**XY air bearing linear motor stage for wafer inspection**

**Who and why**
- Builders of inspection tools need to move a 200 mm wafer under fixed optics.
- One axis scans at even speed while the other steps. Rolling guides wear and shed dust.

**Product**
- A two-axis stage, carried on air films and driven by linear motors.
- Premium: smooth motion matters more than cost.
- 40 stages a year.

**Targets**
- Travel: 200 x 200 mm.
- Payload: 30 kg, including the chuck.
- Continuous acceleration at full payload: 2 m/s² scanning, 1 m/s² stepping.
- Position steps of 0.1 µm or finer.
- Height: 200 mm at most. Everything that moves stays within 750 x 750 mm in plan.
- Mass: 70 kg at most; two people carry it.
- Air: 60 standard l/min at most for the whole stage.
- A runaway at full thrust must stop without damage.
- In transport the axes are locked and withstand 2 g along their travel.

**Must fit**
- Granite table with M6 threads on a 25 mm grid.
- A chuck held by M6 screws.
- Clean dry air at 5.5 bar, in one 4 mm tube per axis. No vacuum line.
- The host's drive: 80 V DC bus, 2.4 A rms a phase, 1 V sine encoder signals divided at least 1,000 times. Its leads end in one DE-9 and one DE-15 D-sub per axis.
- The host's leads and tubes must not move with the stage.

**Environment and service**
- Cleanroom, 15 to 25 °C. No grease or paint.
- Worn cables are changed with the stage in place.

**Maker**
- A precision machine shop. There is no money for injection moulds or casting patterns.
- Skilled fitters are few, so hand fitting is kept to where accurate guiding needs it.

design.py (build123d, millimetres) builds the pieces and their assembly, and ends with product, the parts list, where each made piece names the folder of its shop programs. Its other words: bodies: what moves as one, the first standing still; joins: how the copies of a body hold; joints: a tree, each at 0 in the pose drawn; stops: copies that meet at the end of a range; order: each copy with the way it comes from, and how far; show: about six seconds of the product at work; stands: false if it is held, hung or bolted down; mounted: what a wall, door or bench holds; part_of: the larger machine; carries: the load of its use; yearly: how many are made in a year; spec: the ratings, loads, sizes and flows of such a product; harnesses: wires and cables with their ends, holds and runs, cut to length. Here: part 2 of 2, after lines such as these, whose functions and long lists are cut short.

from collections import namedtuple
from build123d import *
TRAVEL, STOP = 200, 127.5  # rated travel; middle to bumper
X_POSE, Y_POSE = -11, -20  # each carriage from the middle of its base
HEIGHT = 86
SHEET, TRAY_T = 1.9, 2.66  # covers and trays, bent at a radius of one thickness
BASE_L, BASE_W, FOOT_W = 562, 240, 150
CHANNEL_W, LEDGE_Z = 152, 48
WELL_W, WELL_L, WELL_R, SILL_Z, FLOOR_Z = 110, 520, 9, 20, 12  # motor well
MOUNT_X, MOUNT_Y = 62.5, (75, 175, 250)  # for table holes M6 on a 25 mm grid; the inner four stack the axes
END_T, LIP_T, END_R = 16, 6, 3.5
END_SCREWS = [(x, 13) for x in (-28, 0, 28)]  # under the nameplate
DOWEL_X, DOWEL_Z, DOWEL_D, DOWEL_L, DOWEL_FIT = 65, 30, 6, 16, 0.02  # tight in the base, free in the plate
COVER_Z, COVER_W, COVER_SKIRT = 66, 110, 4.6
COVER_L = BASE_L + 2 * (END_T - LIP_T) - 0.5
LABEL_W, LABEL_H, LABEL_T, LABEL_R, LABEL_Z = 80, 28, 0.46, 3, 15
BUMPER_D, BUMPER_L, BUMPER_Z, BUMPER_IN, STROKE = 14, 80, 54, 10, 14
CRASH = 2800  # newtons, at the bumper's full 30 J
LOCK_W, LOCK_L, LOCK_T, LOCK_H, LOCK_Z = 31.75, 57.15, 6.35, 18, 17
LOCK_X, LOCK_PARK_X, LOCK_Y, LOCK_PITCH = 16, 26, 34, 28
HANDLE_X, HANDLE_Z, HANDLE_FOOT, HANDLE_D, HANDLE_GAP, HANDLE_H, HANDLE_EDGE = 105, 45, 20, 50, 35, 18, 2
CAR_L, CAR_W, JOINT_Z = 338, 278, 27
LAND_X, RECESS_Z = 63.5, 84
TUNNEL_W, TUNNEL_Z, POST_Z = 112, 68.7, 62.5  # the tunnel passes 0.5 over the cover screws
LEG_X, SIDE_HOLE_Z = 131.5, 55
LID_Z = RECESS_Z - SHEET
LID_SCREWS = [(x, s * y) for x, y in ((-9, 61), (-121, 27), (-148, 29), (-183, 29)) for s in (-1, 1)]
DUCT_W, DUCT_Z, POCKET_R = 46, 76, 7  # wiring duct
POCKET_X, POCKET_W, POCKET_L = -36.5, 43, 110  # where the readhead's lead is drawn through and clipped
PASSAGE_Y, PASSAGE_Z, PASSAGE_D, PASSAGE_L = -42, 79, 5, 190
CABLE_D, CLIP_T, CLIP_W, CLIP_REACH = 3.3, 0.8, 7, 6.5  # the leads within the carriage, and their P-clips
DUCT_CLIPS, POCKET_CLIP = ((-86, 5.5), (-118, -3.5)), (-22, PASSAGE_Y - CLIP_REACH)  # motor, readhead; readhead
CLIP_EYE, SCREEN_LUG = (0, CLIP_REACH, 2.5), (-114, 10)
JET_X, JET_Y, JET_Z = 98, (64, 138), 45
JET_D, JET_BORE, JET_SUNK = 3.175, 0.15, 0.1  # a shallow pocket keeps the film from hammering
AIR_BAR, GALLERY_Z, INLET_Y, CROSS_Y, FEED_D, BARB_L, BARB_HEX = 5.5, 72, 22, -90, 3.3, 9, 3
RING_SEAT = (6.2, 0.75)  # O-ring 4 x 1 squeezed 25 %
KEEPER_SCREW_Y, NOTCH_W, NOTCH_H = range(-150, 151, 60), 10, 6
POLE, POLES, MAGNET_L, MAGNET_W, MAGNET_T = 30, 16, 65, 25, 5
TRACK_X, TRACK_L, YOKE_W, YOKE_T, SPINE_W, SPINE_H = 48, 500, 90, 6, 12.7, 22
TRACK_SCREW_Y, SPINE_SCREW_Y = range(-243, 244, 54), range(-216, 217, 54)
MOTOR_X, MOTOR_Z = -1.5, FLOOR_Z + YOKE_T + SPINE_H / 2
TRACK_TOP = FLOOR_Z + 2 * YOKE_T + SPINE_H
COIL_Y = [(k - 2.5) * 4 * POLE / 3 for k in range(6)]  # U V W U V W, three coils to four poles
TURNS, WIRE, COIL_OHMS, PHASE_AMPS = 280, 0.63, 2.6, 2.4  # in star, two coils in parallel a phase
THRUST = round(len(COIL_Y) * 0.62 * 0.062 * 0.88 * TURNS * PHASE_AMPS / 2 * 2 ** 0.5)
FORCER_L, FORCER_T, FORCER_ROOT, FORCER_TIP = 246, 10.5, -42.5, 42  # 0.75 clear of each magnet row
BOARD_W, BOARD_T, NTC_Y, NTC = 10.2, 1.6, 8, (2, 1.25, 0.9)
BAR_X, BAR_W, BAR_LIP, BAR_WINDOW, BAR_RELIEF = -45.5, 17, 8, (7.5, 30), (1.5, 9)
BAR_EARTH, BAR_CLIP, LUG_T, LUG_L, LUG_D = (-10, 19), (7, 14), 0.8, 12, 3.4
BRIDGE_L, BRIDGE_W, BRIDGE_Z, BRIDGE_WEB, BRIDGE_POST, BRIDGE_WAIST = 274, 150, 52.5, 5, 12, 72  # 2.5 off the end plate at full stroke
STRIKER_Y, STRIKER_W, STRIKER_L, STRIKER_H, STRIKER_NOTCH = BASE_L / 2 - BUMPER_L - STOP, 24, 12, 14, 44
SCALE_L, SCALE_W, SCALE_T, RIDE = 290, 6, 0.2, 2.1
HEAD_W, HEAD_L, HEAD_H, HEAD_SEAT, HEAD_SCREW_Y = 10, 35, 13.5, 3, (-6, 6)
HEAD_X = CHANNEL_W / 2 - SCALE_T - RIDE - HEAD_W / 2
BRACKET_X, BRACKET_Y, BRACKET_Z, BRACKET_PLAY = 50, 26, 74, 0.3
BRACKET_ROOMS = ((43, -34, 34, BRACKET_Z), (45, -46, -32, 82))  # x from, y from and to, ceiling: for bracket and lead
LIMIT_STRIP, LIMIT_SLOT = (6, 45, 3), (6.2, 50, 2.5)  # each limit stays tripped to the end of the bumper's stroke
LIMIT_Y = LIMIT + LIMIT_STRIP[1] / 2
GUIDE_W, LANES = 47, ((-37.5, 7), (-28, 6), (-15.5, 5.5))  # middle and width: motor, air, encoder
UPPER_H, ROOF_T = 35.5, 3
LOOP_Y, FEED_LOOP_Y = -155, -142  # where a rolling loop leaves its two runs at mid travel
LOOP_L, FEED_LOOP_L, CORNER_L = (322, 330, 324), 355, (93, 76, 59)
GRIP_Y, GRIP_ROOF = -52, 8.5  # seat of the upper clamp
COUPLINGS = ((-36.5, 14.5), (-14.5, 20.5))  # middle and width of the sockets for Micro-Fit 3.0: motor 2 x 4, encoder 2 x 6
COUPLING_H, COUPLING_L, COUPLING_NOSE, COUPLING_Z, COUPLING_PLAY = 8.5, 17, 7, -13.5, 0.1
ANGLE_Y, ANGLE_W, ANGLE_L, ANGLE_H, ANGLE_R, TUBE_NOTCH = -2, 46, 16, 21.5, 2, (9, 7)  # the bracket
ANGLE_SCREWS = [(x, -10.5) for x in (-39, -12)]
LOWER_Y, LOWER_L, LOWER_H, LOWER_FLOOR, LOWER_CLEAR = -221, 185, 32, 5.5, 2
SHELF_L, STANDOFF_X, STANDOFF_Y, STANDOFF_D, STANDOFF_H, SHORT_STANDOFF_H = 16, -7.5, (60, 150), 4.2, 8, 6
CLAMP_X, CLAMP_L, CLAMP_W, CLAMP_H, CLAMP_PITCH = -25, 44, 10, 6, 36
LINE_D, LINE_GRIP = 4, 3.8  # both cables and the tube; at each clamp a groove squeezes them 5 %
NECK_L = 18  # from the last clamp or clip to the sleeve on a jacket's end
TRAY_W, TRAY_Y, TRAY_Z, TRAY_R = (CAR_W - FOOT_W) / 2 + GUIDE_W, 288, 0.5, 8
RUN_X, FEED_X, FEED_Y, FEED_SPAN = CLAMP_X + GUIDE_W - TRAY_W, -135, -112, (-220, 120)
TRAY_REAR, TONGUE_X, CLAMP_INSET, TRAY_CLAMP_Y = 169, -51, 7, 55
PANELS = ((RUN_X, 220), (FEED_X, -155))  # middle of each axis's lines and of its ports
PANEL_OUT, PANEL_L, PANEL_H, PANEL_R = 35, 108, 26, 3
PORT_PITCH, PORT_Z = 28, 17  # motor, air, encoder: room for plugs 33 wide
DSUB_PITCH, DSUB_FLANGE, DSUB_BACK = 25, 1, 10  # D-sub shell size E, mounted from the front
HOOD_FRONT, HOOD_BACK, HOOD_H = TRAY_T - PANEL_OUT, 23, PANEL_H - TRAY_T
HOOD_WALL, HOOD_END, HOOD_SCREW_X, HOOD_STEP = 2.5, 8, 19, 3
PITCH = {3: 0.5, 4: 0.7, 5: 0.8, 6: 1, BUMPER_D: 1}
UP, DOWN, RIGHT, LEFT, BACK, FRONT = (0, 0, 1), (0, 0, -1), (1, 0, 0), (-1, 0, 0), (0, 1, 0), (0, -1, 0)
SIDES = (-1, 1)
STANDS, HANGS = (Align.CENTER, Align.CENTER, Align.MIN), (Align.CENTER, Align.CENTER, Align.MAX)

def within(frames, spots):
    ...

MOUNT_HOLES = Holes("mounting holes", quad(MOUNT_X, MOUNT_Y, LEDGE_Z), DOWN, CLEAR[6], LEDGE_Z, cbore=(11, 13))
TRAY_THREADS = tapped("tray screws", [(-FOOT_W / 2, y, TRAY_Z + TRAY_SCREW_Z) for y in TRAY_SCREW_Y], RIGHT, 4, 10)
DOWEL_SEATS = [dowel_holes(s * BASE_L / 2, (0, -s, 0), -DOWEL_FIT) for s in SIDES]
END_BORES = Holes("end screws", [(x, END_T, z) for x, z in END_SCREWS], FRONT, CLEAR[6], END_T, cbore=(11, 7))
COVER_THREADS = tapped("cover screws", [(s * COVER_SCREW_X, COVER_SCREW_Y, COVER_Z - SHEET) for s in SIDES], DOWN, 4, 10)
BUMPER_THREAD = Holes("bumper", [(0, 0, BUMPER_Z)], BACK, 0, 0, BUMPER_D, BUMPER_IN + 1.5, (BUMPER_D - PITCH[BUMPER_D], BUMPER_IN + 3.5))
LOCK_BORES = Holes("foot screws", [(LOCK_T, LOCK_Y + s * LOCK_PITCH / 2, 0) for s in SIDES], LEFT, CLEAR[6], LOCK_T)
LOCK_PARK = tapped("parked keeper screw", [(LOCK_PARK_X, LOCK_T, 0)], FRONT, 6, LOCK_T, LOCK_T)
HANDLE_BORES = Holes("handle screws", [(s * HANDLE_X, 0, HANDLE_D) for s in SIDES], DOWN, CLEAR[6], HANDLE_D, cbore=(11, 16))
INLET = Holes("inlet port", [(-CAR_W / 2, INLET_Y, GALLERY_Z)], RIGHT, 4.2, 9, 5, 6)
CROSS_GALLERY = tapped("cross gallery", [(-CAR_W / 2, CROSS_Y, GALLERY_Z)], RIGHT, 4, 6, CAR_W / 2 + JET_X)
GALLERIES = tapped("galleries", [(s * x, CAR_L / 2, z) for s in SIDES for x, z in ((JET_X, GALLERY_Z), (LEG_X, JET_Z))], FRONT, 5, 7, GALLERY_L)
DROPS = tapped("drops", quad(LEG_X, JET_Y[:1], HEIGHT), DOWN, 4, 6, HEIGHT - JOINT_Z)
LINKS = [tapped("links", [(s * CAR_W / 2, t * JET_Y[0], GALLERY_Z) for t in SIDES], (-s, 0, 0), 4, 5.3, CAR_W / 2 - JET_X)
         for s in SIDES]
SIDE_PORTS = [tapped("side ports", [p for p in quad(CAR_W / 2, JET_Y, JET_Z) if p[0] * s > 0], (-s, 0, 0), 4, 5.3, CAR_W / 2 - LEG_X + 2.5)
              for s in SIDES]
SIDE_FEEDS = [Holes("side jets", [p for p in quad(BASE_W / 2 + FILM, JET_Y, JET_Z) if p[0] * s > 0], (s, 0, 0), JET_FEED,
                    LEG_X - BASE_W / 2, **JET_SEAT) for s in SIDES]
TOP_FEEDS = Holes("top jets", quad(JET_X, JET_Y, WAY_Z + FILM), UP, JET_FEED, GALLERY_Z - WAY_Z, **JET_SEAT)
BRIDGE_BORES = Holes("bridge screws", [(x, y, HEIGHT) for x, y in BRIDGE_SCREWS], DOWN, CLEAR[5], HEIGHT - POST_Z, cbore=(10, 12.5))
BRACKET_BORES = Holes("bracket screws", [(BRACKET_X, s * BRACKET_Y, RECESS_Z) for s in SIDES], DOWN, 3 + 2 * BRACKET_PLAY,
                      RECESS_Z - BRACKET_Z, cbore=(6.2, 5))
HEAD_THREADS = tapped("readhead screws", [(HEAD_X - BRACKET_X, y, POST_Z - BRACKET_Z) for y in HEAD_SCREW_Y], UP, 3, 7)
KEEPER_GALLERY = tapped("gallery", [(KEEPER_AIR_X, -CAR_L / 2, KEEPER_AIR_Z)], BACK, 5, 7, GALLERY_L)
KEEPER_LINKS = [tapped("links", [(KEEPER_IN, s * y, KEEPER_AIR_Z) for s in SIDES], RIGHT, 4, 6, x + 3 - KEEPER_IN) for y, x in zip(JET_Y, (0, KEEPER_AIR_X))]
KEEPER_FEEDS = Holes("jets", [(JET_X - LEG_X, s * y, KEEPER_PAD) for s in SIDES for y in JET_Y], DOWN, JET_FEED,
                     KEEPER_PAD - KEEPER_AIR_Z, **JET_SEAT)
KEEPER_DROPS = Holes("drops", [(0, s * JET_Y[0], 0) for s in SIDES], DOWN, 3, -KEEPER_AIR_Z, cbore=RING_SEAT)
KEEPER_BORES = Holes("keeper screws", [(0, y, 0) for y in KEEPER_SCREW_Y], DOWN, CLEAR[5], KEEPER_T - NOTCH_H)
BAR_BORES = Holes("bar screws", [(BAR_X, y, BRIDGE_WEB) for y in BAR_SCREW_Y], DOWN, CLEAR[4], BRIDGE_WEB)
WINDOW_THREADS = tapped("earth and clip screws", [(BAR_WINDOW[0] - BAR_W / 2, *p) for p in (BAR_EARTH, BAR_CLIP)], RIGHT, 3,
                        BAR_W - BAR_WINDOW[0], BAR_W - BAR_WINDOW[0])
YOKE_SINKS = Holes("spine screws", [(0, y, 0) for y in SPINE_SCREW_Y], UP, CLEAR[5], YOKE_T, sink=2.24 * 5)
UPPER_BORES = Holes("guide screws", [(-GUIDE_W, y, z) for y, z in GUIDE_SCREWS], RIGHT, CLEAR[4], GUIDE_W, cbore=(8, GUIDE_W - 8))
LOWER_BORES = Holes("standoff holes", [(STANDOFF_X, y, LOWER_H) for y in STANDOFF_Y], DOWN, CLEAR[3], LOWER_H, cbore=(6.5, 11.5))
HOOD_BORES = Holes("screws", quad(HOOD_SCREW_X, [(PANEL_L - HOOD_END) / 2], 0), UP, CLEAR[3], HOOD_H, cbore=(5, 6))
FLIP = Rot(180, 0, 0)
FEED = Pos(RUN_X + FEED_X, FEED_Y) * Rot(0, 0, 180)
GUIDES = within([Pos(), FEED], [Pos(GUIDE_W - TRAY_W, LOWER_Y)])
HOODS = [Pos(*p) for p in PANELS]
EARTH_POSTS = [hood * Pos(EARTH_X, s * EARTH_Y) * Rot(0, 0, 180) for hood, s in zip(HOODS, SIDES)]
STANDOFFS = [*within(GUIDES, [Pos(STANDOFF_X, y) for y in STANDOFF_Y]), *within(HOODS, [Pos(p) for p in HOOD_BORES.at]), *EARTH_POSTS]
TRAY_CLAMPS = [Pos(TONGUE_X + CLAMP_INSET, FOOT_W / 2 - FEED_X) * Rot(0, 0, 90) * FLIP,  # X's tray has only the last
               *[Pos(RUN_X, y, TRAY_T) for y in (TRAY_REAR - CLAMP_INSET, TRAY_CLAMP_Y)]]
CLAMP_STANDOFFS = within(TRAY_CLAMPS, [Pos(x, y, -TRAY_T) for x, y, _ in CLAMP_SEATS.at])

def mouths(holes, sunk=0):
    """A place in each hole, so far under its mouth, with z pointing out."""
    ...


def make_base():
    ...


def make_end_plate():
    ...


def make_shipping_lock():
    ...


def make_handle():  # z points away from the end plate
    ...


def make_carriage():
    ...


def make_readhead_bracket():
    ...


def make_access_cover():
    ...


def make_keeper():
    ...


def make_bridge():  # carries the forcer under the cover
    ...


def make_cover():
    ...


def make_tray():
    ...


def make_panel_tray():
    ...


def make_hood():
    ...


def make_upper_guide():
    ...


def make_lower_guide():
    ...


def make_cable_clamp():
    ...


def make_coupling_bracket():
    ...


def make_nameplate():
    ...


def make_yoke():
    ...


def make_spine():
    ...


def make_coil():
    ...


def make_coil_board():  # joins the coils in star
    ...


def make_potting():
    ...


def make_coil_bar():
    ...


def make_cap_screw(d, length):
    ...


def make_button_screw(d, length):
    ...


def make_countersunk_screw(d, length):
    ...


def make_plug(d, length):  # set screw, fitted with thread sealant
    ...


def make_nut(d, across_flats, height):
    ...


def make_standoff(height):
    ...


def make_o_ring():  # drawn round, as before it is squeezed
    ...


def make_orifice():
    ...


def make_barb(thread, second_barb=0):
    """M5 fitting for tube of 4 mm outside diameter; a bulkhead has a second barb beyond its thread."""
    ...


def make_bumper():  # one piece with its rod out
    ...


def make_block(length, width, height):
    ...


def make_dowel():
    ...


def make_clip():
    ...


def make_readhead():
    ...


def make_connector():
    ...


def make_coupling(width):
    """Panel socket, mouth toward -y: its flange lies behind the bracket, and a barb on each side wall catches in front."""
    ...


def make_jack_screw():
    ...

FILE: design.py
def make_earth_lug():
    with BuildPart() as lug:
        Cylinder(3, LUG_T, align=STANDS)
        Box(LUG_L, 2.5, LUG_T, align=(Align.MIN, Align.CENTER, Align.MIN))
        Hole(3.2 / 2)
        with BuildSketch(Plane.YZ.offset(LUG_L)), Locations((0, (LUG_D + LUG_T) / 2)):
            Circle(LUG_D / 2)
            Circle(LUG_D / 2 - LUG_T, mode=Mode.SUBTRACT)
        extrude(amount=-LUG_L / 2)
    return lug.part


# Places within one axis
def seated(holes):
    return mouths(holes, holes.cbore[1])


def plugged(*table):
    return [spot for holes in table for spot in mouths(holes, 0.2)]


ENDS = [Rot(0, 0, turn) * Pos(0, BASE_L / 2, 0) for turn in (0, 180)]
HANDLES = within(ENDS, [Pos(0, END_T, HANDLE_Z) * Rot(-90, 0, 0)])
KEEPERS = [Rot(0, 0, turn) * Pos(LEG_X, 0, JOINT_Z) for turn in (0, 180)]
TRAY, DECK = Pos(-FOOT_W / 2, 0, TRAY_Z), Pos(-FOOT_W / 2, 0, TRAY_Z + TRAY_T)
UPPER, BRIDGE, BRACKET = Pos(-CAR_W / 2, 0, HEIGHT), Pos(0, 0, BRIDGE_Z), Pos(BRACKET_X, 0, BRACKET_Z)
LOWERS = within([DECK], GUIDES)
YOKES = [Pos(TRACK_X, 0, z) for z in (FLOOR_Z, TRACK_TOP - YOKE_T)]
FORCER, BAR = Pos(MOTOR_X, 0, MOTOR_Z), Pos(BAR_X, 0, MOTOR_Z)
BOARD = FORCER * Plane.YZ.offset(FORCER_ROOT - BOARD_T).location
PORTS = [TRAY * Plane((x - PANEL_OUT, y - s * k * PORT_PITCH, PORT_Z), x_dir=BACK, z_dir=LEFT).location
         for (x, y), s in zip(PANELS, SIDES) for k in (-1, 0, 1)]
JACKS = within([PORTS[k] for k in (0, 2, 3, 5)], [Pos(s * DSUB_PITCH / 2, 0, 0) * Rot(0, 0, 30) for s in SIDES])
POST_LUGS = within(within([TRAY], EARTH_POSTS), [Pos(0, 0, STANDOFF_H + k * LUG_T) * Rot(0, 0, 22 * s) for k, s in enumerate(SIDES)])
BAR_LUG, LEAD_CLIP = [BAR * Plane(p, x_dir=DOWN, z_dir=LEFT).location for p in WINDOW_THREADS.at]
LUGS = [BAR_LUG, Pos(*SCREEN_LUG, DUCT_Z) * Rot(0, 0, 180)]
CLIPS = [LEAD_CLIP, *[Pos(*p, DUCT_Z) for p in (*DUCT_CLIPS, POCKET_CLIP)]]
ANGLE = UPPER * Pos(0, ANGLE_Y, -GRIP_ROOF)
SOCKETS = [ANGLE * Pos(x, 0, COUPLING_Z) for x, _ in COUPLINGS]
ROOF_CLAMP = UPPER * Pos(CLAMP_X, GRIP_Y, -GRIP_ROOF) * FLIP
CLAMP_SCREWS = [Pos(s * CLAMP_PITCH / 2, 0, CLAMP_H) for s in SIDES]


def on_base(lowers, tray_clamps, lock_end):
    """What both axes have on their bases."""
    lock = lock_end * Pos(LOCK_Y, END_T, LOCK_Z) * Rot(0, 0, 90)
    on_shelves, on_tray = within(lowers, [Pos(CLAMP_X, LOWER_L - SHELF_L / 2, LOWER_FLOOR)]), within([TRAY], tray_clamps)
    return {
        "Base": [Pos()],
        "Dowel": [spot for holes in DOWEL_SEATS for spot in mouths(holes, DOWEL_L / 2)],
        "End plate": ENDS,
        "End screw": within(ENDS, seated(END_BORES)),
        "Bumper": within(ENDS, mouths(BUMPER_THREAD)),
        "Shipping lock": [lock],
        "Lock screw": within([lock], mouths(LOCK_BORES) + mouths(LOCK_PARK)),
        "Cover": [Pos(0, 0, COVER_Z)],
        "Cover screw": within(ENDS, mouths(COVER_THREADS, -SHEET)),
        "Yoke": YOKES,
        "Spine": [Pos(TRACK_X, 0, FLOOR_Z + YOKE_T)],
        "Magnet": [FORCER * Pos(0, (k - (POLES - 1) / 2) * POLE, s * (SPINE_H - MAGNET_T) / 2) * Rot(180 * (k % 2), 0, 0)
                   for s in SIDES for k in range(POLES)],  # north up and down in turn
        "Track screw": [Pos(TRACK_X, y, TRACK_TOP) for y in TRACK_SCREW_Y],
        "Spine screw": [Pos(TRACK_X, y, TRACK_TOP) for y in SPINE_SCREW_Y],
        "Lower yoke screw": within(YOKES[:1], mouths(YOKE_SINKS)),
        "Scale": [Pos((CHANNEL_W - SCALE_T) / 2, 0, POST_Z - HEAD_H / 2)],
        "Limit magnet": [Pos(HEAD_X, s * LIMIT_Y, LEDGE_Z - LIMIT_STRIP[2] / 2) * Rot(90 + 90 * s, 0, 0) for s in SIDES],  # unlike poles up
        "Lower guide": lowers,
        "Lower guide screw": within(lowers, seated(LOWER_BORES)),
        "Tray screw": mouths(TRAY_THREADS, -TRAY_T),
        "Cable clamp": on_shelves + on_tray,
        "Clamp screw": within(on_shelves, CLAMP_SCREWS),
        "Short clamp screw": within(on_tray, CLAMP_SCREWS),
        "Short standoff": within([TRAY], CLAMP_STANDOFFS[-2 * len(on_tray):])}


X_FIXED = {
    **on_base(LOWERS, TRAY_CLAMPS[-1:], ENDS[1]),
    "Panel tray": [TRAY],
    "Standoff": within([TRAY], STANDOFFS),
    "Motor connector": PORTS[::3],
    "Encoder connector": PORTS[2::3],
    "Jack screw": within(JACKS, [Pos(0, 0, DSUB_FLANGE)]),
    "Jack nut": within(JACKS, [Pos(0, 0, -TRAY_T) * FLIP]),
    "Bulkhead": within(PORTS[1::3], [Pos(0, 0, -TRAY_T) * FLIP]),
    "Bulkhead nut": PORTS[1::3],
    "Earth lug": POST_LUGS,
    "Earth screw": within(POST_LUGS[1::2], [Pos(0, 0, LUG_T)]),
    "Hood": within([DECK], HOODS),
    "Hood screw": within(within([DECK], HOODS), [spot * FLIP for spot in mouths(HOOD_BORES, HOOD_H)]),
}
Y_FIXED = {
    **on_base(LOWERS[:1], TRAY_CLAMPS, ENDS[0]),
    "Stack screw": seated(MOUNT_HOLES)[::len(MOUNT_Y)],
    "Handle": HANDLES,
    "Handle screw": within(HANDLES, seated(HANDLE_BORES)),
    "Tray": [TRAY],
    "Standoff": within([TRAY], STANDOFFS[:2]),
}
MOVING = {
    "Carriage": [Pos()],
    "Keeper": KEEPERS,
    "Keeper screw": within(KEEPERS, [spot * FLIP for spot in mouths(KEEPER_BORES, KEEPER_BORES.depth)]),
    "O-ring": within(KEEPERS, mouths(KEEPER_DROPS, RING_SEAT[1] / 2)),
    "Orifice": [*within(KEEPERS, mouths(KEEPER_FEEDS, JET_SUNK)), *mouths(TOP_FEEDS, JET_SUNK),
                *[spot for feeds in SIDE_FEEDS for spot in mouths(feeds, JET_SUNK)]],
    "Gallery plug": [*within(KEEPERS, plugged(KEEPER_GALLERY)), *plugged(GALLERIES)],
    "Plug": [*within(KEEPERS, plugged(*KEEPER_LINKS)), *plugged(DROPS)],
    "Side plug": plugged(*LINKS, *SIDE_PORTS, CROSS_GALLERY),
    "Inlet fitting": mouths(INLET),
    "Bridge": [BRIDGE],
    "Bridge screw": seated(BRIDGE_BORES),
    "Coil bar": [BAR],
    "Earth lug": LUGS,
    "Earth screw": within(LUGS, [Pos(0, 0, LUG_T)]),
    "Bar screw": within([BRIDGE], mouths(BAR_BORES)),
    "Coil": [FORCER * Pos(0, y, 0) for y in COIL_Y],
    "Coil board": [BOARD],
    "Thermistor": [BOARD * Pos(NTC_Y, 0, BOARD_T + NTC[2] / 2)],
    "Potting": [FORCER],
    "Readhead": [Pos(HEAD_X, 0, POST_Z)],
    "Readhead screw": within([BRACKET], mouths(HEAD_THREADS, HEAD_SEAT - HEAD_H)),
    "Readhead bracket": [BRACKET],
    "Bracket screw": seated(BRACKET_BORES),
    "Clip": CLIPS,
    "Clip screw": within(CLIPS, [Pos(0, 0, 2 * CLIP_T)]),
    "Coupling bracket": [ANGLE],
    "Coupling screw": [ANGLE * Pos(*p, -SHEET) * FLIP for p in ANGLE_SCREWS],
    "Motor coupling": SOCKETS[:1],
    "Encoder coupling": SOCKETS[1:],
    "Upper guide": [UPPER],
    "Upper guide screw": within([UPPER], seated(UPPER_BORES)),
    "Cable clamp": [ROOF_CLAMP],
    "Clamp screw": within([ROOF_CLAMP], CLAMP_SCREWS),
    "Access cover": [Pos(0, 0, LID_Z)],
    "Access screw": [Pos(x, y, RECESS_Z) for x, y in LID_SCREWS],
}

# The two axes: the frames and bodies of base and carriage
Stage = namedtuple("Stage", "number name base carriage on moves pose fixed")
X_AXIS = Stage(0, "x", Pos(-X_POSE, 0, 0) * Rot(0, 0, -90), Rot(0, 0, -90), "frame", "saddle", X_POSE, X_FIXED)
Y_AXIS = Stage(1, "y", Pos(0, 0, HEIGHT), Pos(0, Y_POSE, HEIGHT), "saddle", "table", Y_POSE, Y_FIXED)
AXES = (X_AXIS, Y_AXIS)


def places(name, axes=AXES):
    return [place for axis in axes
            for place in within([axis.base], axis.fixed.get(name, [])) + within([axis.carriage], MOVING.get(name, []))]


def copies(name, piece):
    return [place * piece for place in places(name)]


if __name__ == "__main__":
    assembly = Compound(children=[
        *copies("Base", make_base()),  # Base
        *copies("End plate", make_end_plate()),  # End plate
        *copies("Cover", make_cover()),  # Cover
        *copies("Carriage", make_carriage()),  # Carriage
        *copies("Keeper", make_keeper()),  # Keeper
        *copies("Access cover", make_access_cover()),  # Access cover
        *copies("Upper guide", make_upper_guide()),  # Upper guide
        *copies("Lower guide", make_lower_guide()),  # Lower guide
        *copies("Cable clamp", make_cable_clamp()),  # Cable clamp
        *copies("Coupling bracket", make_coupling_bracket()),  # Coupling bracket
        *copies("Tray", make_tray()),  # Tray
        *copies("Panel tray", make_panel_tray()),  # Panel tray
        *copies("Hood", make_hood()),  # Hood
        *copies("Shipping lock", make_shipping_lock()),  # Shipping lock
        *copies("Handle", make_handle()),  # Handle
        Location((0, -BASE_L / 2 - END_T, HEIGHT + LABEL_Z), (90, 0, 0)) * make_nameplate(),  # Nameplate-1
        *copies("Yoke", make_yoke()),  # Yoke
        *copies("Spine", make_spine()),  # Spine
        *copies("Magnet", make_block(MAGNET_L, MAGNET_W, MAGNET_T)),  # Magnet
        *copies("Bridge", make_bridge()),  # Bridge
        *copies("Coil bar", make_coil_bar()),  # Coil bar
        *copies("Coil", make_coil()),  # Coil
        *copies("Coil board", make_coil_board()),  # Coil board
        *copies("Thermistor", make_block(*NTC)),  # Thermistor
        *copies("Potting", make_potting()),  # Potting
        *copies("Scale", make_block(SCALE_T, SCALE_L, SCALE_W)),  # Scale
        *copies("Readhead", make_readhead()),  # Readhead
        *copies("Readhead bracket", make_readhead_bracket()),  # Readhead bracket
        *copies("Limit magnet", make_block(*LIMIT_STRIP)),  # Limit magnet
        *copies("Bumper", make_bumper()),  # Bumper
        *copies("Orifice", make_orifice()),  # Orifice
        *copies("O-ring", make_o_ring()),  # O-ring
        *copies("Gallery plug", make_plug(5, 5)),  # Gallery plug
        *copies("Plug", make_plug(4, 4)),  # Plug
        *copies("Side plug", make_plug(4, 4)),  # Side plug
        *copies("Inlet fitting", make_barb(4)),  # Inlet fitting
        *copies("Bulkhead", make_barb(8, 6)),  # Bulkhead
        *copies("Bulkhead nut", make_nut(5, 8, 4.7)),  # Bulkhead nut
        *copies("Motor connector", make_connector()),  # Motor connector
        *copies("Encoder connector", make_connector()),  # Encoder connector
        *copies("Motor coupling", make_coupling(COUPLINGS[0][1])),  # Motor coupling
        *copies("Encoder coupling", make_coupling(COUPLINGS[1][1])),  # Encoder coupling
        *copies("Clip", make_clip()),  # Clip
        *copies("Jack screw", make_jack_screw()),  # Jack screw
        *copies("Jack nut", make_nut(3, 5.5, 2.4)),  # Jack nut
        *copies("Earth lug", make_earth_lug()),  # Earth lug
        *copies("Standoff", make_standoff(STANDOFF_H)),  # Standoff
        *copies("Short standoff", make_standoff(SHORT_STANDOFF_H)),  # Short standoff
        *copies("Dowel", make_dowel()),  # Dowel
        *copies("Stack screw", make_cap_screw(6, 45)),  # Stack screw
        *copies("Handle screw", make_cap_screw(6, 45)),  # Handle screw
        *copies("Lock screw", make_cap_screw(6, 16)),  # Lock screw
        *copies("End screw", make_cap_screw(6, 20)),  # End screw
        *copies("Track screw", make_cap_screw(5, 45)),  # Track screw
        *copies("Keeper screw", make_cap_screw(5, 25)),  # Keeper screw
        *copies("Bridge screw", make_cap_screw(5, 20)),  # Bridge screw
        *copies("Spine screw", make_cap_screw(5, 12)),  # Spine screw
        *copies("Lower yoke screw", make_countersunk_screw(5, 12)),  # Lower yoke screw
        *copies("Bar screw", make_cap_screw(4, 12)),  # Bar screw
        *copies("Upper guide screw", make_cap_screw(4, 16)),  # Upper guide screw
        *copies("Lower guide screw", make_cap_screw(3, 20)),  # Lower guide screw
        *copies("Readhead screw", make_cap_screw(3, 16)),  # Readhead screw
        *copies("Bracket screw", make_cap_screw(3, 10)),  # Bracket screw
        *copies("Hood screw", make_cap_screw(3, 25)),  # Hood screw
        *copies("Clip screw", make_button_screw(3, 6)),  # Clip screw
        *copies("Cover screw", make_button_screw(4, 10)),  # Cover screw
        *copies("Tray screw", make_button_screw(4, 10)),  # Tray screw
        *copies("Access screw", make_button_screw(3, 6)),  # Access screw
        *copies("Earth screw", make_button_screw(3, 6)),  # Earth screw
        *copies("Coupling screw", make_button_screw(3, 6)),  # Coupling screw
        *copies("Clamp screw", make_countersunk_screw(3, 10)),  # Clamp screw
        *copies("Short clamp screw", make_countersunk_screw(3, 8)),  # Short clamp screw
    ])


def names(axis, name):
    before = len(places(name, AXES[:axis.number]))
    return [f"{name}-{before + k + 1}" for k in range(len(places(name, [axis])))]


def point(place):
    return [round(v, 3) for v in place.position]


def direction(frame, way):
    return point(Pos(-frame.position) * frame * Pos(way))


def steps(axis):
    """The order in which one axis is built on its base."""
    def put(name, way=UP, travel=100, pick=slice(None)):
        return [{"put": names(axis, name)[pick], "from": direction(axis.base, way), "travel": travel}]

    def fit(name, pick=slice(None), travel=50, on=axis):
        """Screws and inserts, each along its own axis."""
        ways = {}
        for copy, place in list(zip(names(on, name), places(name, [on])))[pick]:
            ways.setdefault(tuple(direction(place, UP)), []).append(copy)
        return [{"put": group, "from": way, "travel": travel} for way, group in ways.items()]

    def unit(name, inner, way, travel=100):
        name = f"{axis.name} {name}"
        return [{"group": name, "steps": inner}, {"put": ["@" + name], "from": direction(axis.base, way), "travel": travel}]

    def share(k, count):
        return slice(k * count, (k + 1) * count)

    def keeper(k):
        return unit(f"keeper {k + 1}", put("Keeper", pick=share(k, 1)) + fit("Orifice", share(k, 4)) + fit("Plug", share(k, 4))
                    + fit("Gallery plug", share(k, 1)) + fit("O-ring", share(k, 2)), DOWN) + fit("Keeper screw", share(k, len(KEEPER_SCREW_Y)))

    def end(k, way):
        return (unit(f"end {k + 1}", put("End plate", pick=share(k, 1)) + fit("Bumper", share(k, 1)), way)
                + fit("End screw", share(k, len(END_SCREWS))))

    def clamps(pick, screw, screws=slice(None), on=axis):
        return fit("Cable clamp", pick, 30, on) + fit(screw, screws, 30, on)

    def at_panel(name):
        """This axis's half of what the two panels on X's tray have."""
        return fit(name, share(axis.number, len(X_FIXED[name]) // 2), 30, X_AXIS)

    def earth(pick):
        return fit("Earth lug", pick) + fit("Earth screw", pick)

    def clips(pick):
        return fit("Clip", pick) + fit("Clip screw", pick)

    # The empty U is screwed together on the bench; then the magnets slide in from its open side, one by one, in a comb jig
    track = (put("Spine") + put("Yoke", DOWN, pick=share(0, 1)) + fit("Lower yoke screw") + put("Yoke", pick=share(1, 1))
             + fit("Spine screw") + put("Magnet", LEFT))
    # Before the pour the motor lead is soldered into its holes, the board is bedded in glue along both ledges,
    # and glass cloth on both faces centres the coils in the mould
    forcer = (put("Coil bar") + unit("winding", put("Coil board") + put("Thermistor", RIGHT) + put("Coil", RIGHT), RIGHT)
              + [{"put": names(axis, "Potting"), "in_place": "poured"}] + earth(slice(-2, -1)) + clips(slice(1)) + put("Bridge") + fit("Bar screw"))
    if axis is X_AXIS:
        tray = put("Panel tray") + put("Standoff", DOWN) + put("Short standoff", DOWN) + fit("Bulkhead") + fit("Bulkhead nut")
        to_hood = clamps(slice(2, 3), "Short clamp screw")
    else:
        tray = put("Tray") + put("Standoff", DOWN) + put("Short standoff", pick=slice(2)) + put("Short standoff", DOWN, pick=slice(2, None))
        to_hood = clamps(slice(1, 4), "Short clamp screw") + clamps(slice(1, 2), "Clamp screw", slice(2, 4), X_AXIS)
    # The lines are plugged at the carriage, laid into the open lanes and clamped at their marks, from there to the hood
    lines = (at_panel("Motor connector") + at_panel("Encoder connector") + at_panel("Jack screw") + at_panel("Jack nut")
             + clamps(slice(-1, None), "Clamp screw", slice(-2, None)) + clamps(slice(1), "Clamp screw", slice(2)) + to_hood
             + [step for k in (0, 1) for step in fit("Earth lug", share(2 * axis.number + k, 1), 30, X_AXIS)]
             + at_panel("Earth screw") + at_panel("Hood") + at_panel("Hood screw"))
    head = put("Readhead bracket") + put("Readhead", DOWN) + fit("Readhead screw")
    guide = put("Upper guide") + put("Coupling bracket", DOWN) + fit("Coupling screw")
    # The carriage slides on with its air on
    carriage = (put("Carriage") + fit("Orifice", slice(8, None)) + fit("Plug", slice(8, None)) + fit("Gallery plug", slice(2, None))
                + fit("Side plug") + fit("Inlet fitting") + unit("head", head, DOWN) + fit("Bracket screw")
                + unit("forcer", forcer, DOWN) + fit("Bridge screw") + keeper(0) + keeper(1)
                + unit("guide", guide, LEFT) + fit("Upper guide screw", travel=70) + put("Motor coupling", BACK, 15)
                + put("Encoder coupling", BACK, 15) + earth(slice(-1, None)) + clips(slice(1, None)) + put("Access cover") + fit("Access screw"))
    return (fit("Dowel") + put("Limit magnet") + put("Scale") + unit("track", track, UP) + fit("Track screw", travel=100)
            + unit("tray", tray, LEFT) + fit("Tray screw", travel=55) + put("Lower guide") + fit("Lower guide screw")
            + unit("carriage", carriage, FRONT, BASE_L)
            + end(0, BACK) + put("Cover", FRONT, COVER_L + END_T) + end(1, FRONT) + fit("Cover screw")
            + lines + put("Shipping lock") + fit("Lock screw") + fit("Handle") + fit("Handle screw", travel=70))  # only Y has handles


Core = namedtuple("Core", "net cup pin colour mm2 amps")  # cup: of the D-sub; pin: of the coupling
PHASES = [Core("U", 1, 1, "black", 0.25, PHASE_AMPS), Core("V", 2, 2, "brown", 0.25, PHASE_AMPS), Core("W", 3, 5, "grey", 0.25, PHASE_AMPS)]
SENSOR = [Core("NTC1", 5, 4, "white", 0.08, 0.001), Core("NTC2", 9, 8, "violet", 0.08, 0.001)]
EARTH, DRAIN = Core("PE", 6, 6, "green-yellow", 0.25, 0), Core("SCREEN", "shell", 3, "clear", 0.08, 0)
PAIRS = [(("SIN+", "red"), ("SIN-", "blue"), 0.01), (("COS+", "yellow"), ("COS-", "green"), 0.01), (("REF+", "violet"), ("REF-", "grey"), 0.01),
         (("+5V", "brown"), ("0V", "white"), 0.1), (("LIMIT1", "pink"), ("LIMIT2", "black"), 0.01)]
SIGNALS = [Core(net, k + 5 * row, k + 6 * row, colour, 0.05, amps)  # each twisted pair on two contacts, one above the other
           for k, (*pair, amps) in enumerate(PAIRS, 1) for row, (net, colour) in enumerate(pair)]
# pitch and rows: of the D-sub's cups; jacket and tails: lengths under the hood, before and after the jacket ends
Cable = namedtuple("Cable", "name lane kind cores plug pitch rows jacket tails")
MOTOR = Cable("Motor", 0, "4x0.25+2x0.08 screened PTFE high-flex cable 300 V", [*PHASES, EARTH, *SENSOR, DRAIN],
              "Micro-Fit 2x4", -2.77, (-1.42, 1.42), 16, 25)
ENCODER = Cable("Encoder", 2, "5x2x0.05 screened PTFE high-flex cable", [*SIGNALS, DRAIN._replace(pin=6)],
                "Micro-Fit 2x6", 2.29, (-1.98, 0), 55, 50)
Copy = namedtuple("Copy", "name place")


def copy_of(axis, name, k=0):
    return Copy(names(axis, name)[k], places(name, [axis])[k])


def led(frame, *points):
    return [point(frame * Pos(p)) for p in points]


def held(copy, at, along):
    return {"by": copy.name, "at": point(copy.place * Pos(at)), "along": direction(copy.place, along)}


def end_on(copy, by, at, out, **more):
    return {"on": copy.name, "by": by, "at": point(copy.place * Pos(at)), "out": direction(copy.place, out), **more}


def stripped(copy, hold, beyond):
    """Where a jacket ends, so far beyond a hold."""
    return {"on": copy.name, "by": "strip", "at": point(Pos(Vector(hold["at"]) + Vector(hold["along"]) * beyond)), "along": hold["along"]}


def ring(lug, on):
    return end_on(lug, "ring M3", (LUG_L, 0, (LUG_D + LUG_T) / 2), RIGHT, drawn=lug.name, on=on.name, after=lug.name)


def socket(axis, cable, **more):
    housing = copy_of(axis, f"{cable.name} coupling")
    return end_on(housing, cable.plug, (0, COUPLING_L - COUPLING_NOSE, 0), BACK, row=direction(housing.place, LEFT),
                  drawn=housing.name, on=copy_of(axis, "Coupling bracket").name, after=housing.name, **more)


def cups(axis, cable):
    """The back of a D-sub: rows of five from the wide side, each half a pitch further on. The screen goes to the shell."""
    connector, pins = copy_of(X_AXIS, f"{cable.name} connector", axis.number), {}
    for core in cable.cores[:-1]:
        row, k = divmod(core.cup - 1, 5)
        pins[str(core.cup)] = point(connector.place * Pos((k + row / 2 - 2) * cable.pitch, cable.rows[row], -DSUB_BACK))
    return end_on(connector, "solder", (0, 0, -DSUB_BACK), DOWN, pins={**pins, DRAIN.cup: point(connector.place * Pos(0, 4.5, -DSUB_BACK))})


def wire(core, start, end):
    return [core.net, start, end, f"{core.mm2} mm2 PTFE {core.colour}", core.amps]


def jacketed(cable, d, start, end):
    return {"kind": cable.kind, "d": d, "from": start, "to": end,
            "cores": [[c.net, str(c.pin), str(c.pin), f"{c.colour} {c.mm2} mm2", c.amps] for c in cable.cores]}


def motor_lead(axis):
    """Single wires in a sleeve, formed to pass midway between the cover's skirt and the ledge. The air film insulates,
    so the earth core goes to the coil bar and the screen to the carriage; X's carriage earths the Y base."""
    guide = axis.carriage * UPPER
    shaft = led(axis.carriage, (-71, 11.5, 78.5), (-69.5, 7, 66), (-67, 3, 57), (-59, 1, 54), (-51.5, 0.5, 51.5))
    return {
        "name": f"Motor lead {axis.name}", "after": copy_of(axis, "Coil").name,
        "ends": {"coils": {"board": copy_of(axis, "Coil board").name, "ref": "J1", "out": direction(axis.carriage, LEFT)},
                 "earth": ring(copy_of(axis, "Earth lug", -2), copy_of(axis, "Coil bar")),
                 "screen": ring(copy_of(axis, "Earth lug", -1), copy_of(axis, "Carriage")),
                 "socket": socket(axis, MOTOR)},
        "holds": {name: held(copy_of(axis, "Clip", k), CLIP_EYE, RIGHT) for k, name in enumerate(("bar", "duct"))},
        "runs": [{"via": ["socket", 103, *led(guide, (-35, 16, -15), (-26, 17, -8), (0, 17, -7.5)), "duct"], "cover": "sleeve"},
                 {"via": ["duct", 65, *shaft, "bar"], "cover": "sleeve", "dressed": True},
                 ["bar", 17, "coils"], ["bar", 21, "earth"], ["socket", 62, *led(guide, (-34, 13, -12), (-24, 12, -8)), "screen"]],
        "wires": [*[wire(c, f"socket.{c.pin}", f"coils.{pad}") for pad, c in enumerate(PHASES + SENSOR, 1)],
                  wire(EARTH, f"socket.{EARTH.pin}", "earth.1"), wire(DRAIN._replace(mm2=EARTH.mm2), f"socket.{DRAIN.pin}", "screen.1")]}


def encoder_lead(axis):
    """The readhead's own cable. It is drawn through the passage with its contacts crimped on, and then housed."""
    holds = {name: held(copy_of(axis, "Clip", k), CLIP_EYE, LEFT) for k, name in enumerate(("duct", "pocket"), 2)}
    over_cover = led(axis.carriage, (65, -35, 67), *[(x, PASSAGE_Y, PASSAGE_Z) for x in (BRACKET_ROOMS[1][0], POCKET_X + POCKET_W / 2)])
    return {
        "name": f"Encoder lead {axis.name}", "after": copy_of(axis, "Bracket screw").name, "holds": holds,
        "ends": {"head": end_on(copy_of(axis, "Readhead"), "lead", (0, -HEAD_L / 2, -HEAD_H / 2), FRONT),
                 "strip": stripped(copy_of(axis, "Carriage"), holds["duct"], NECK_L),
                 "socket": socket(axis, ENCODER, fitted_in_place=True)},
        "runs": [["head", 116, *over_cover, "pocket", 110, *led(axis.carriage, (-60, -17, PASSAGE_Z)), "duct", NECK_L, "strip",
                  34, *led(axis.carriage * UPPER, (-12, 13, -13)), "socket"]],
        "cables": [jacketed(ENCODER, CABLE_D, "head", "strip")],
        "wires": [wire(c, f"strip.{c.pin}", f"socket.{c.pin}") for c in ENCODER.cores]}


def line(axis, lane):
    """The holds of one of an axis's three lines, and its run from the hood to the clamp on the carriage."""
    x, feed_x = (LANES[k][0] - CLAMP_X for k in (lane, 2 - lane))
    hood, wall = copy_of(X_AXIS, "Hood", axis.number), (PANEL_L - HOOD_END) / 2

    def clamp(k, across=x, on=axis):
        return held(copy_of(on, "Cable clamp", k), (across, 0, LINE_GRIP / 2), FRONT)

    def loop(frame, across, y, roof):
        low, high = TRAY_T + LOWER_FLOOR + LINE_D / 2, roof - TRAY_Z - LINE_D / 2
        return led(frame * Pos(RUN_X + across, y), (0, 0, low), (0, (low - high) / 2, (low + high) / 2), (0, 0, high))

    holds = {"tray": clamp(-2), "shelf": clamp(0), "roof": clamp(-1)}
    run = ["tray", 99.5, "shelf", LOOP_L[lane], *loop(axis.base * TRAY, x, LOOP_Y + axis.pose / 2, HEIGHT - ROOF_T), "roof"]
    if axis is X_AXIS:
        return {"hood": held(hood, (x, -wall, LINE_GRIP / 2), FRONT), **holds}, ["hood", PANELS[0][1] - wall - TRAY_CLAMP_Y, *run]
    feed = loop(X_AXIS.base * TRAY * FEED, feed_x, FEED_LOOP_Y - X_POSE / 2, HEIGHT)
    return ({"hood": held(hood, (-feed_x, wall, LINE_GRIP / 2), BACK), "feed": clamp(1, feed_x, X_AXIS), "tongue": clamp(1, feed_x),
             "rear": clamp(2), **holds},
            ["hood", 38, "feed", FEED_LOOP_L, *feed, "tongue", CORNER_L[lane], "rear", TRAY_REAR - CLAMP_INSET - TRAY_CLAMP_Y, *run])


def flexing_cable(axis, cable):
    """Made up on the bench with its D-sub, and passed through the panel with its plug first."""
    holds, run = line(axis, cable.lane)
    housing = copy_of(axis, f"{cable.name} coupling")
    return {
        "name": f"{cable.name} cable {axis.name}", "after": copy_of(X_AXIS, f"{cable.name} connector", axis.number).name, "holds": holds,
        "ends": {"panel": cups(axis, cable),
                 "tail": stripped(copy_of(X_AXIS, "Panel tray"), holds["hood"], -cable.jacket),
                 "neck": stripped(copy_of(axis, "Upper guide"), holds["roof"], NECK_L),
                 "plug": end_on(housing, cable.plug, (0, -COUPLING_NOSE, 0), FRONT, row=direction(housing.place, LEFT),
                                mates=f"{cable.name} lead {axis.name}.socket")},
        "runs": [["panel", cable.tails, "tail", cable.jacket, *run, NECK_L, "neck", 23, "plug"]],
        "cables": [jacketed(cable, LINE_D, "tail", "neck")],
        "wires": [*[wire(c, f"panel.{c.cup}", f"tail.{c.pin}") for c in cable.cores if c is not EARTH],
                  *[wire(c, f"neck.{c.pin}", f"plug.{c.pin}") for c in cable.cores]]}


def motor_cable(axis):
    """The drive's earth goes first to the post on the tray, and from a second lug there on to the carriage."""
    harness, post = flexing_cable(axis, MOTOR), copy_of(X_AXIS, "Standoff", axis.number - len(EARTH_POSTS))
    harness["ends"] |= {name: ring(copy_of(X_AXIS, "Earth lug", 2 * axis.number + k), post) for k, name in enumerate(("frame", "earth"))}
    harness["runs"] += [["panel", 38, "frame"], ["tail", 32, "earth"]]
    harness["wires"] += [wire(EARTH._replace(mm2=0.5), f"panel.{EARTH.cup}", "frame.1"), wire(EARTH, "earth.1", f"tail.{EARTH.pin}")]
    return harness

def air_line(axis):
    """One length of tube, pushed home on both barbs."""
    holds, run = line(axis, 1)
    bulkhead, inlet = copy_of(X_AXIS, "Bulkhead", axis.number), copy_of(axis, "Inlet fitting")
    notch = led(axis.carriage * ANGLE, (LANES[1][0], 0, -TUBE_NOTCH[1] / 2))
    return {
        "name": f"Air line {axis.name}", "after": inlet.name, "holds": holds,
        "ends": {"panel": end_on(bulkhead, "fitting", (0, 0, BARB_HEX), UP, after=copy_of(axis, "Cover screw").name),
                 "inlet": end_on(inlet, "fitting", (0, 0, BARB_HEX), UP)},
        "runs": [["panel", 71, *run, 91, *notch, "inlet"]],
        "cables": [{"kind": "blue PU hose 4x2.5", "d": LINE_D, "from": "panel", "to": "inlet"}]}


def harnesses(axis):
    return [motor_lead(axis), encoder_lead(axis), air_line(axis), motor_cable(axis), flexing_cable(axis, ENCODER)]


def joins(axis):
    def one(name):
        return names(axis, name)[0]

    holders = [k for k in names(axis, "Keeper") for _ in KEEPER_FEEDS.at] + [one("Carriage")] * 2 * len(TOP_FEEDS.at)
    return [*[[jet, holder, "press"] for jet, holder in zip(names(axis, "Orifice"), holders)],
            *[[magnet, names(axis, "Yoke")[k // POLES], "glue"] for k, magnet in enumerate(names(axis, "Magnet"))],
            *[[copy, one("Base"), "glue"] for copy in names(axis, "Limit magnet") + names(axis, "Scale")],
            *[[copy, one("Base"), "press"] for copy in names(axis, "Dowel")],
            *[[one(name), one("Coupling bracket"), "snap"] for name in ("Motor coupling", "Encoder coupling")],
            *[[copy, one("Panel tray" if axis is X_AXIS else "Tray"), "press"]
              for copy in names(axis, "Standoff") + names(axis, "Short standoff")],  # self-clinched into the sheet
            *[[copy, one("Coil board"), "solder"] for copy in names(axis, "Coil") + names(axis, "Thermistor")],
            *[[one("Potting"), copy, "glue"] for copy in (*names(axis, "Coil"), one("Coil board"), one("Coil bar"))],  # cast on
            [one("Coil board"), one("Coil bar"), "glue"]]


def loads(axis):
    """The air in the galleries, and a crash: on the end plate at its bumper, and on the bridge at its striker."""
    return [{"in": names(axis, "Carriage")[0], "bar": AIR_BAR}, *[
        {"on": names(axis, name)[0], "newtons": CRASH, "way": direction(frame, way), "at": point(frame * Pos(0, y, BUMPER_Z))}
        for name, frame, y, way in (("End plate", axis.base, BASE_L / 2, BACK), ("Bridge", axis.carriage, STRIKER_Y, FRONT))]]


def fixed_copies(axis):
    return [copy for name, spots in axis.fixed.items() for copy in names(axis, name)[:len(spots)]]


def moving_copies(axis):
    return [copy for name, spots in MOVING.items() for copy in names(axis, name)[-len(spots):]]


def made(material, finish, *pieces):
    return {name: {"folder": name.lower().replace(" ", "_"), "material": material, "finish": finish} for name in pieces}


def unit_part(bought, material, finish, grams, *studs):
    """A bought unit; a threaded stud is (diameter, length)."""
    return {"bought": bought, "material": material, "finish": finish, "grams": grams, "threads": [
        {"male": True, "d": d, "pitch": PITCH[d], "from": [0, 0, 0], "to": [0, 0, -length]} for d, length in studs]}


product = {
    "name": "XY air bearing linear motor stage",
    "yearly": 40,
    "pieces": {
        **made("aluminium 6061-T6", "black anodised", "Base", "Carriage", "Keeper", "End plate", "Bridge", "Coil bar",
               "Upper guide", "Lower guide", "Cable clamp", "Hood", "Readhead bracket", "Handle"),
        **made("aluminium 6061-T6", "#c0281e anodised", "Shipping lock"),
        **made("aluminium 5052-H32", "#2b2a2a anodised", "Cover", "Access cover", "Tray", "Panel tray", "Coupling bracket"),
        **made("aluminium 5052-H32", "aluminium", "Nameplate"),
        **made("mild steel S235", "#1e1e20 nickel", "Yoke", "Spine"),
        **made("copper winding", "copper", "Coil"),
        **made("FR4", "green plastic", "Coil board"),
        **made("cast epoxy", "black plastic", "Potting"),
        "Magnet": unit_part("NdFeB N42 block magnet 65 x 25 x 5, nickel plated", "magnet NdFeB", "nickel", 61),
        "Thermistor": unit_part("NTC thermistor 10k, 0805", "ceramic", "black plastic", 0.01),
        "Scale": unit_part("encoder tape scale, 20 um pitch, with reference mark, self-adhesive", "stainless steel 304", "gold", 3),
        "Readhead": unit_part("optical encoder readhead 5 V 0.5 W, 1 Vpp, with home and two limit outputs, on its screened cable",
                              "aluminium", "aluminium", 12),
        "Bumper": unit_part("self-compensating shock absorber M14 x 1, stroke 14, 30 J, 10 to 80 kg, cleanroom grade",
                            "stainless steel 304", "blackened steel", 65, (BUMPER_D, BUMPER_IN)),
        "Limit magnet": unit_part("ferrite strip magnet 45 x 6 x 3", "magnet ferrite", "black plastic", 4),
        "Orifice": unit_part("sapphire orifice 0.15 mm in 1/8 inch brass insert", "brass", "brass", 0.14),
        "Inlet fitting": unit_part("barb fitting M5 with seal, for 4 mm tube", "brass", "nickel", 2, (5, 4)),
        "Bulkhead": unit_part("bulkhead barb union M5, for 4 mm tube", "brass", "nickel", 3, (5, 8)),
        # Pins for the motor and sockets for the encoder: the drive's two leads can't be swapped
        "Motor connector": unit_part("D-sub panel connector DE-9 male, solder cups, 250 V 5 A", "steel", "nickel", 8),
        "Encoder connector": unit_part("D-sub panel connector DE-15 female, solder cups, 3 A", "steel", "nickel", 8),
        "Motor coupling": unit_part("Micro-Fit 3.0 panel connector 2x4, snap-in, crimp pins, 250 V 5 A", "PA6 V0", "black plastic", 2),
        "Encoder coupling": unit_part("Micro-Fit 3.0 panel connector 2x6, snap-in, gold crimp pins", "PA6 V0", "black plastic", 3),
        "Clip": unit_part("P-clip for cable 3.3, M3", "PA6", "black plastic", 0.2),
        "Jack screw": unit_part("D-sub jack screw M3", "brass", "nickel", 1, (3, 8)),
        "Earth lug": unit_part("toothed ring terminal M3 for 0.25 to 1 mm2, tinned", "copper", "nickel", 0.6),
        "O-ring": {"bought": "ORING 4x1", "material": "rubber FKM"},
        "Side plug": {"bought": "ISO4026 M4x4", "material": "stainless steel 304", "finish": "blackened steel"},
        **{name: {"bought": size, "material": "stainless steel 304", "finish": "stainless steel"} for name, size in {
            "Gallery plug": "ISO4026 M5x5", "Plug": "ISO4026 M4x4", "Bulkhead nut": "ISO4032 M5", "Standoff": "STANDOFF M3x8",
            "Stack screw": "ISO4762 M6x45", "End screw": "ISO4762 M6x20", "Track screw": "ISO4762 M5x45",
            "Keeper screw": "ISO4762 M5x25", "Bridge screw": "ISO4762 M5x20", "Spine screw": "ISO4762 M5x12",
            "Lower yoke screw": "ISO10642 M5x12", "Dowel": "ISO2338 6x16", "Handle screw": "ISO4762 M6x45",
            "Lock screw": "ISO4762 M6x16", "Bracket screw": "ISO4762 M3x10", "Hood screw": "ISO4762 M3x25", "Clip screw": "ISO7380 M3x6",
            "Bar screw": "ISO4762 M4x12", "Upper guide screw": "ISO4762 M4x16", "Lower guide screw": "ISO4762 M3x20",
            "Readhead screw": "ISO4762 M3x16", "Cover screw": "ISO7380 M4x10", "Tray screw": "ISO7380 M4x10",
            "Access screw": "ISO7380 M3x6", "Earth screw": "ISO7380 M3x6", "Clamp screw": "ISO10642 M3x10", "Jack nut": "ISO4032 M3",
            "Coupling screw": "ISO7380 M3x6", "Short standoff": "STANDOFF M3x6", "Short clamp screw": "ISO10642 M3x8"}.items()},
    },
    "bodies": {
        "frame": fixed_copies(X_AXIS),
        "saddle": [*moving_copies(X_AXIS), *fixed_copies(Y_AXIS), "Nameplate-1"],
        "table": moving_copies(Y_AXIS)},
    "joins": [*joins(X_AXIS), *joins(Y_AXIS), ["Nameplate-1", "End plate-4", "glue"]],
    # The slides are air films and have no friction, brake or holder: only the servo keeps a carriage in its place
    "joints": [{"name": a.name, "type": "slide", "on": a.on, "moves": a.moves, "at": point(a.carriage * Pos(0, 0, JET_Z)),
                "axis": direction(a.base, BACK), "range": [-STOP - a.pose, STOP - a.pose]} for a in AXES],
    # The limits trip at 105; the range ends where the striker meets the bumper, which then gives its stroke
    "stops": [{"joint": a.name, "at": end - a.pose, "between": [names(a, "Bridge")[0], bumper]}
              for a in AXES for end, bumper in zip((STOP, -STOP), names(a, "Bumper"))],
    "harnesses": [*harnesses(X_AXIS), *harnesses(Y_AXIS)],
    # The bare X base is first bolted to the host's granite with twelve M6 screws of the host's. Mounting and stack screws are
    # reached with the cover drawn out; Y is squared to X by indicator, each end of its travel baring two stack screws
    "order": [{"put": ["Base-1"]}, *steps(X_AXIS),
              {"put": ["Base-2"], "from": UP, "travel": 100},
              {"put": names(Y_AXIS, "Stack screw"), "from": UP, "travel": 100}, *steps(Y_AXIS),
              {"put": ["Nameplate-1"], "from": FRONT, "travel": 20}],
    "show": [{"move": {"x": x * TRAVEL / 2 - X_POSE, "y": y * TRAVEL / 2 - Y_POSE}, "seconds": 0.9}
             for x, y in ((-1, -1), (-1, 1), (0, 1), (0, -1), (1, -1), (1, 1))] + [{"move": {"x": 0, "y": 0}, "seconds": 1}],
    "carries": [{"on": ["Carriage-2"], "newtons": 350}],
    "stands": False,
    "mounted": ["Base-1"],
    "part_of": "wafer inspection tool",  # it has the fused drive, the air filter and pressure switch, and the interlocked guard
    "spec": {
        "mates": [["Base-1", "table holes M6", point(X_AXIS.base * Pos(MOUNT_X, MOUNT_Y[0], 0)), DOWN],
                  ["Carriage-2", "M6"], ["Bulkhead-1", "4 mm air barb"], ["Bulkhead-2", "4 mm air barb"]],
        "size": [BASE_L + 2 * END_T + LOCK_W, None, 2 * HEIGHT], "grams": 60000,
        "wafer": 200, "bar": AIR_BAR, "range_c": [15, 25], "volts": 80, "watts": 50,
        "work": [{"drive": a.name, "by": "motor", "out": a.name, "travel": TRAVEL, "newtons": 93, "rated": THRUST} for a in AXES],
        "loads": [*loads(X_AXIS), *loads(Y_AXIS)],
        "flows": [{"of": "air", "bar": AIR_BAR, "bore": 2, "in": point(a.carriage * mouths(INLET, 1 - BARB_L)[0]),
                   "out": point(places("Orifice", [a])[k] * Pos(0, 0, -2))} for a in AXES for k in (1, 5, 15, 23)]},
}
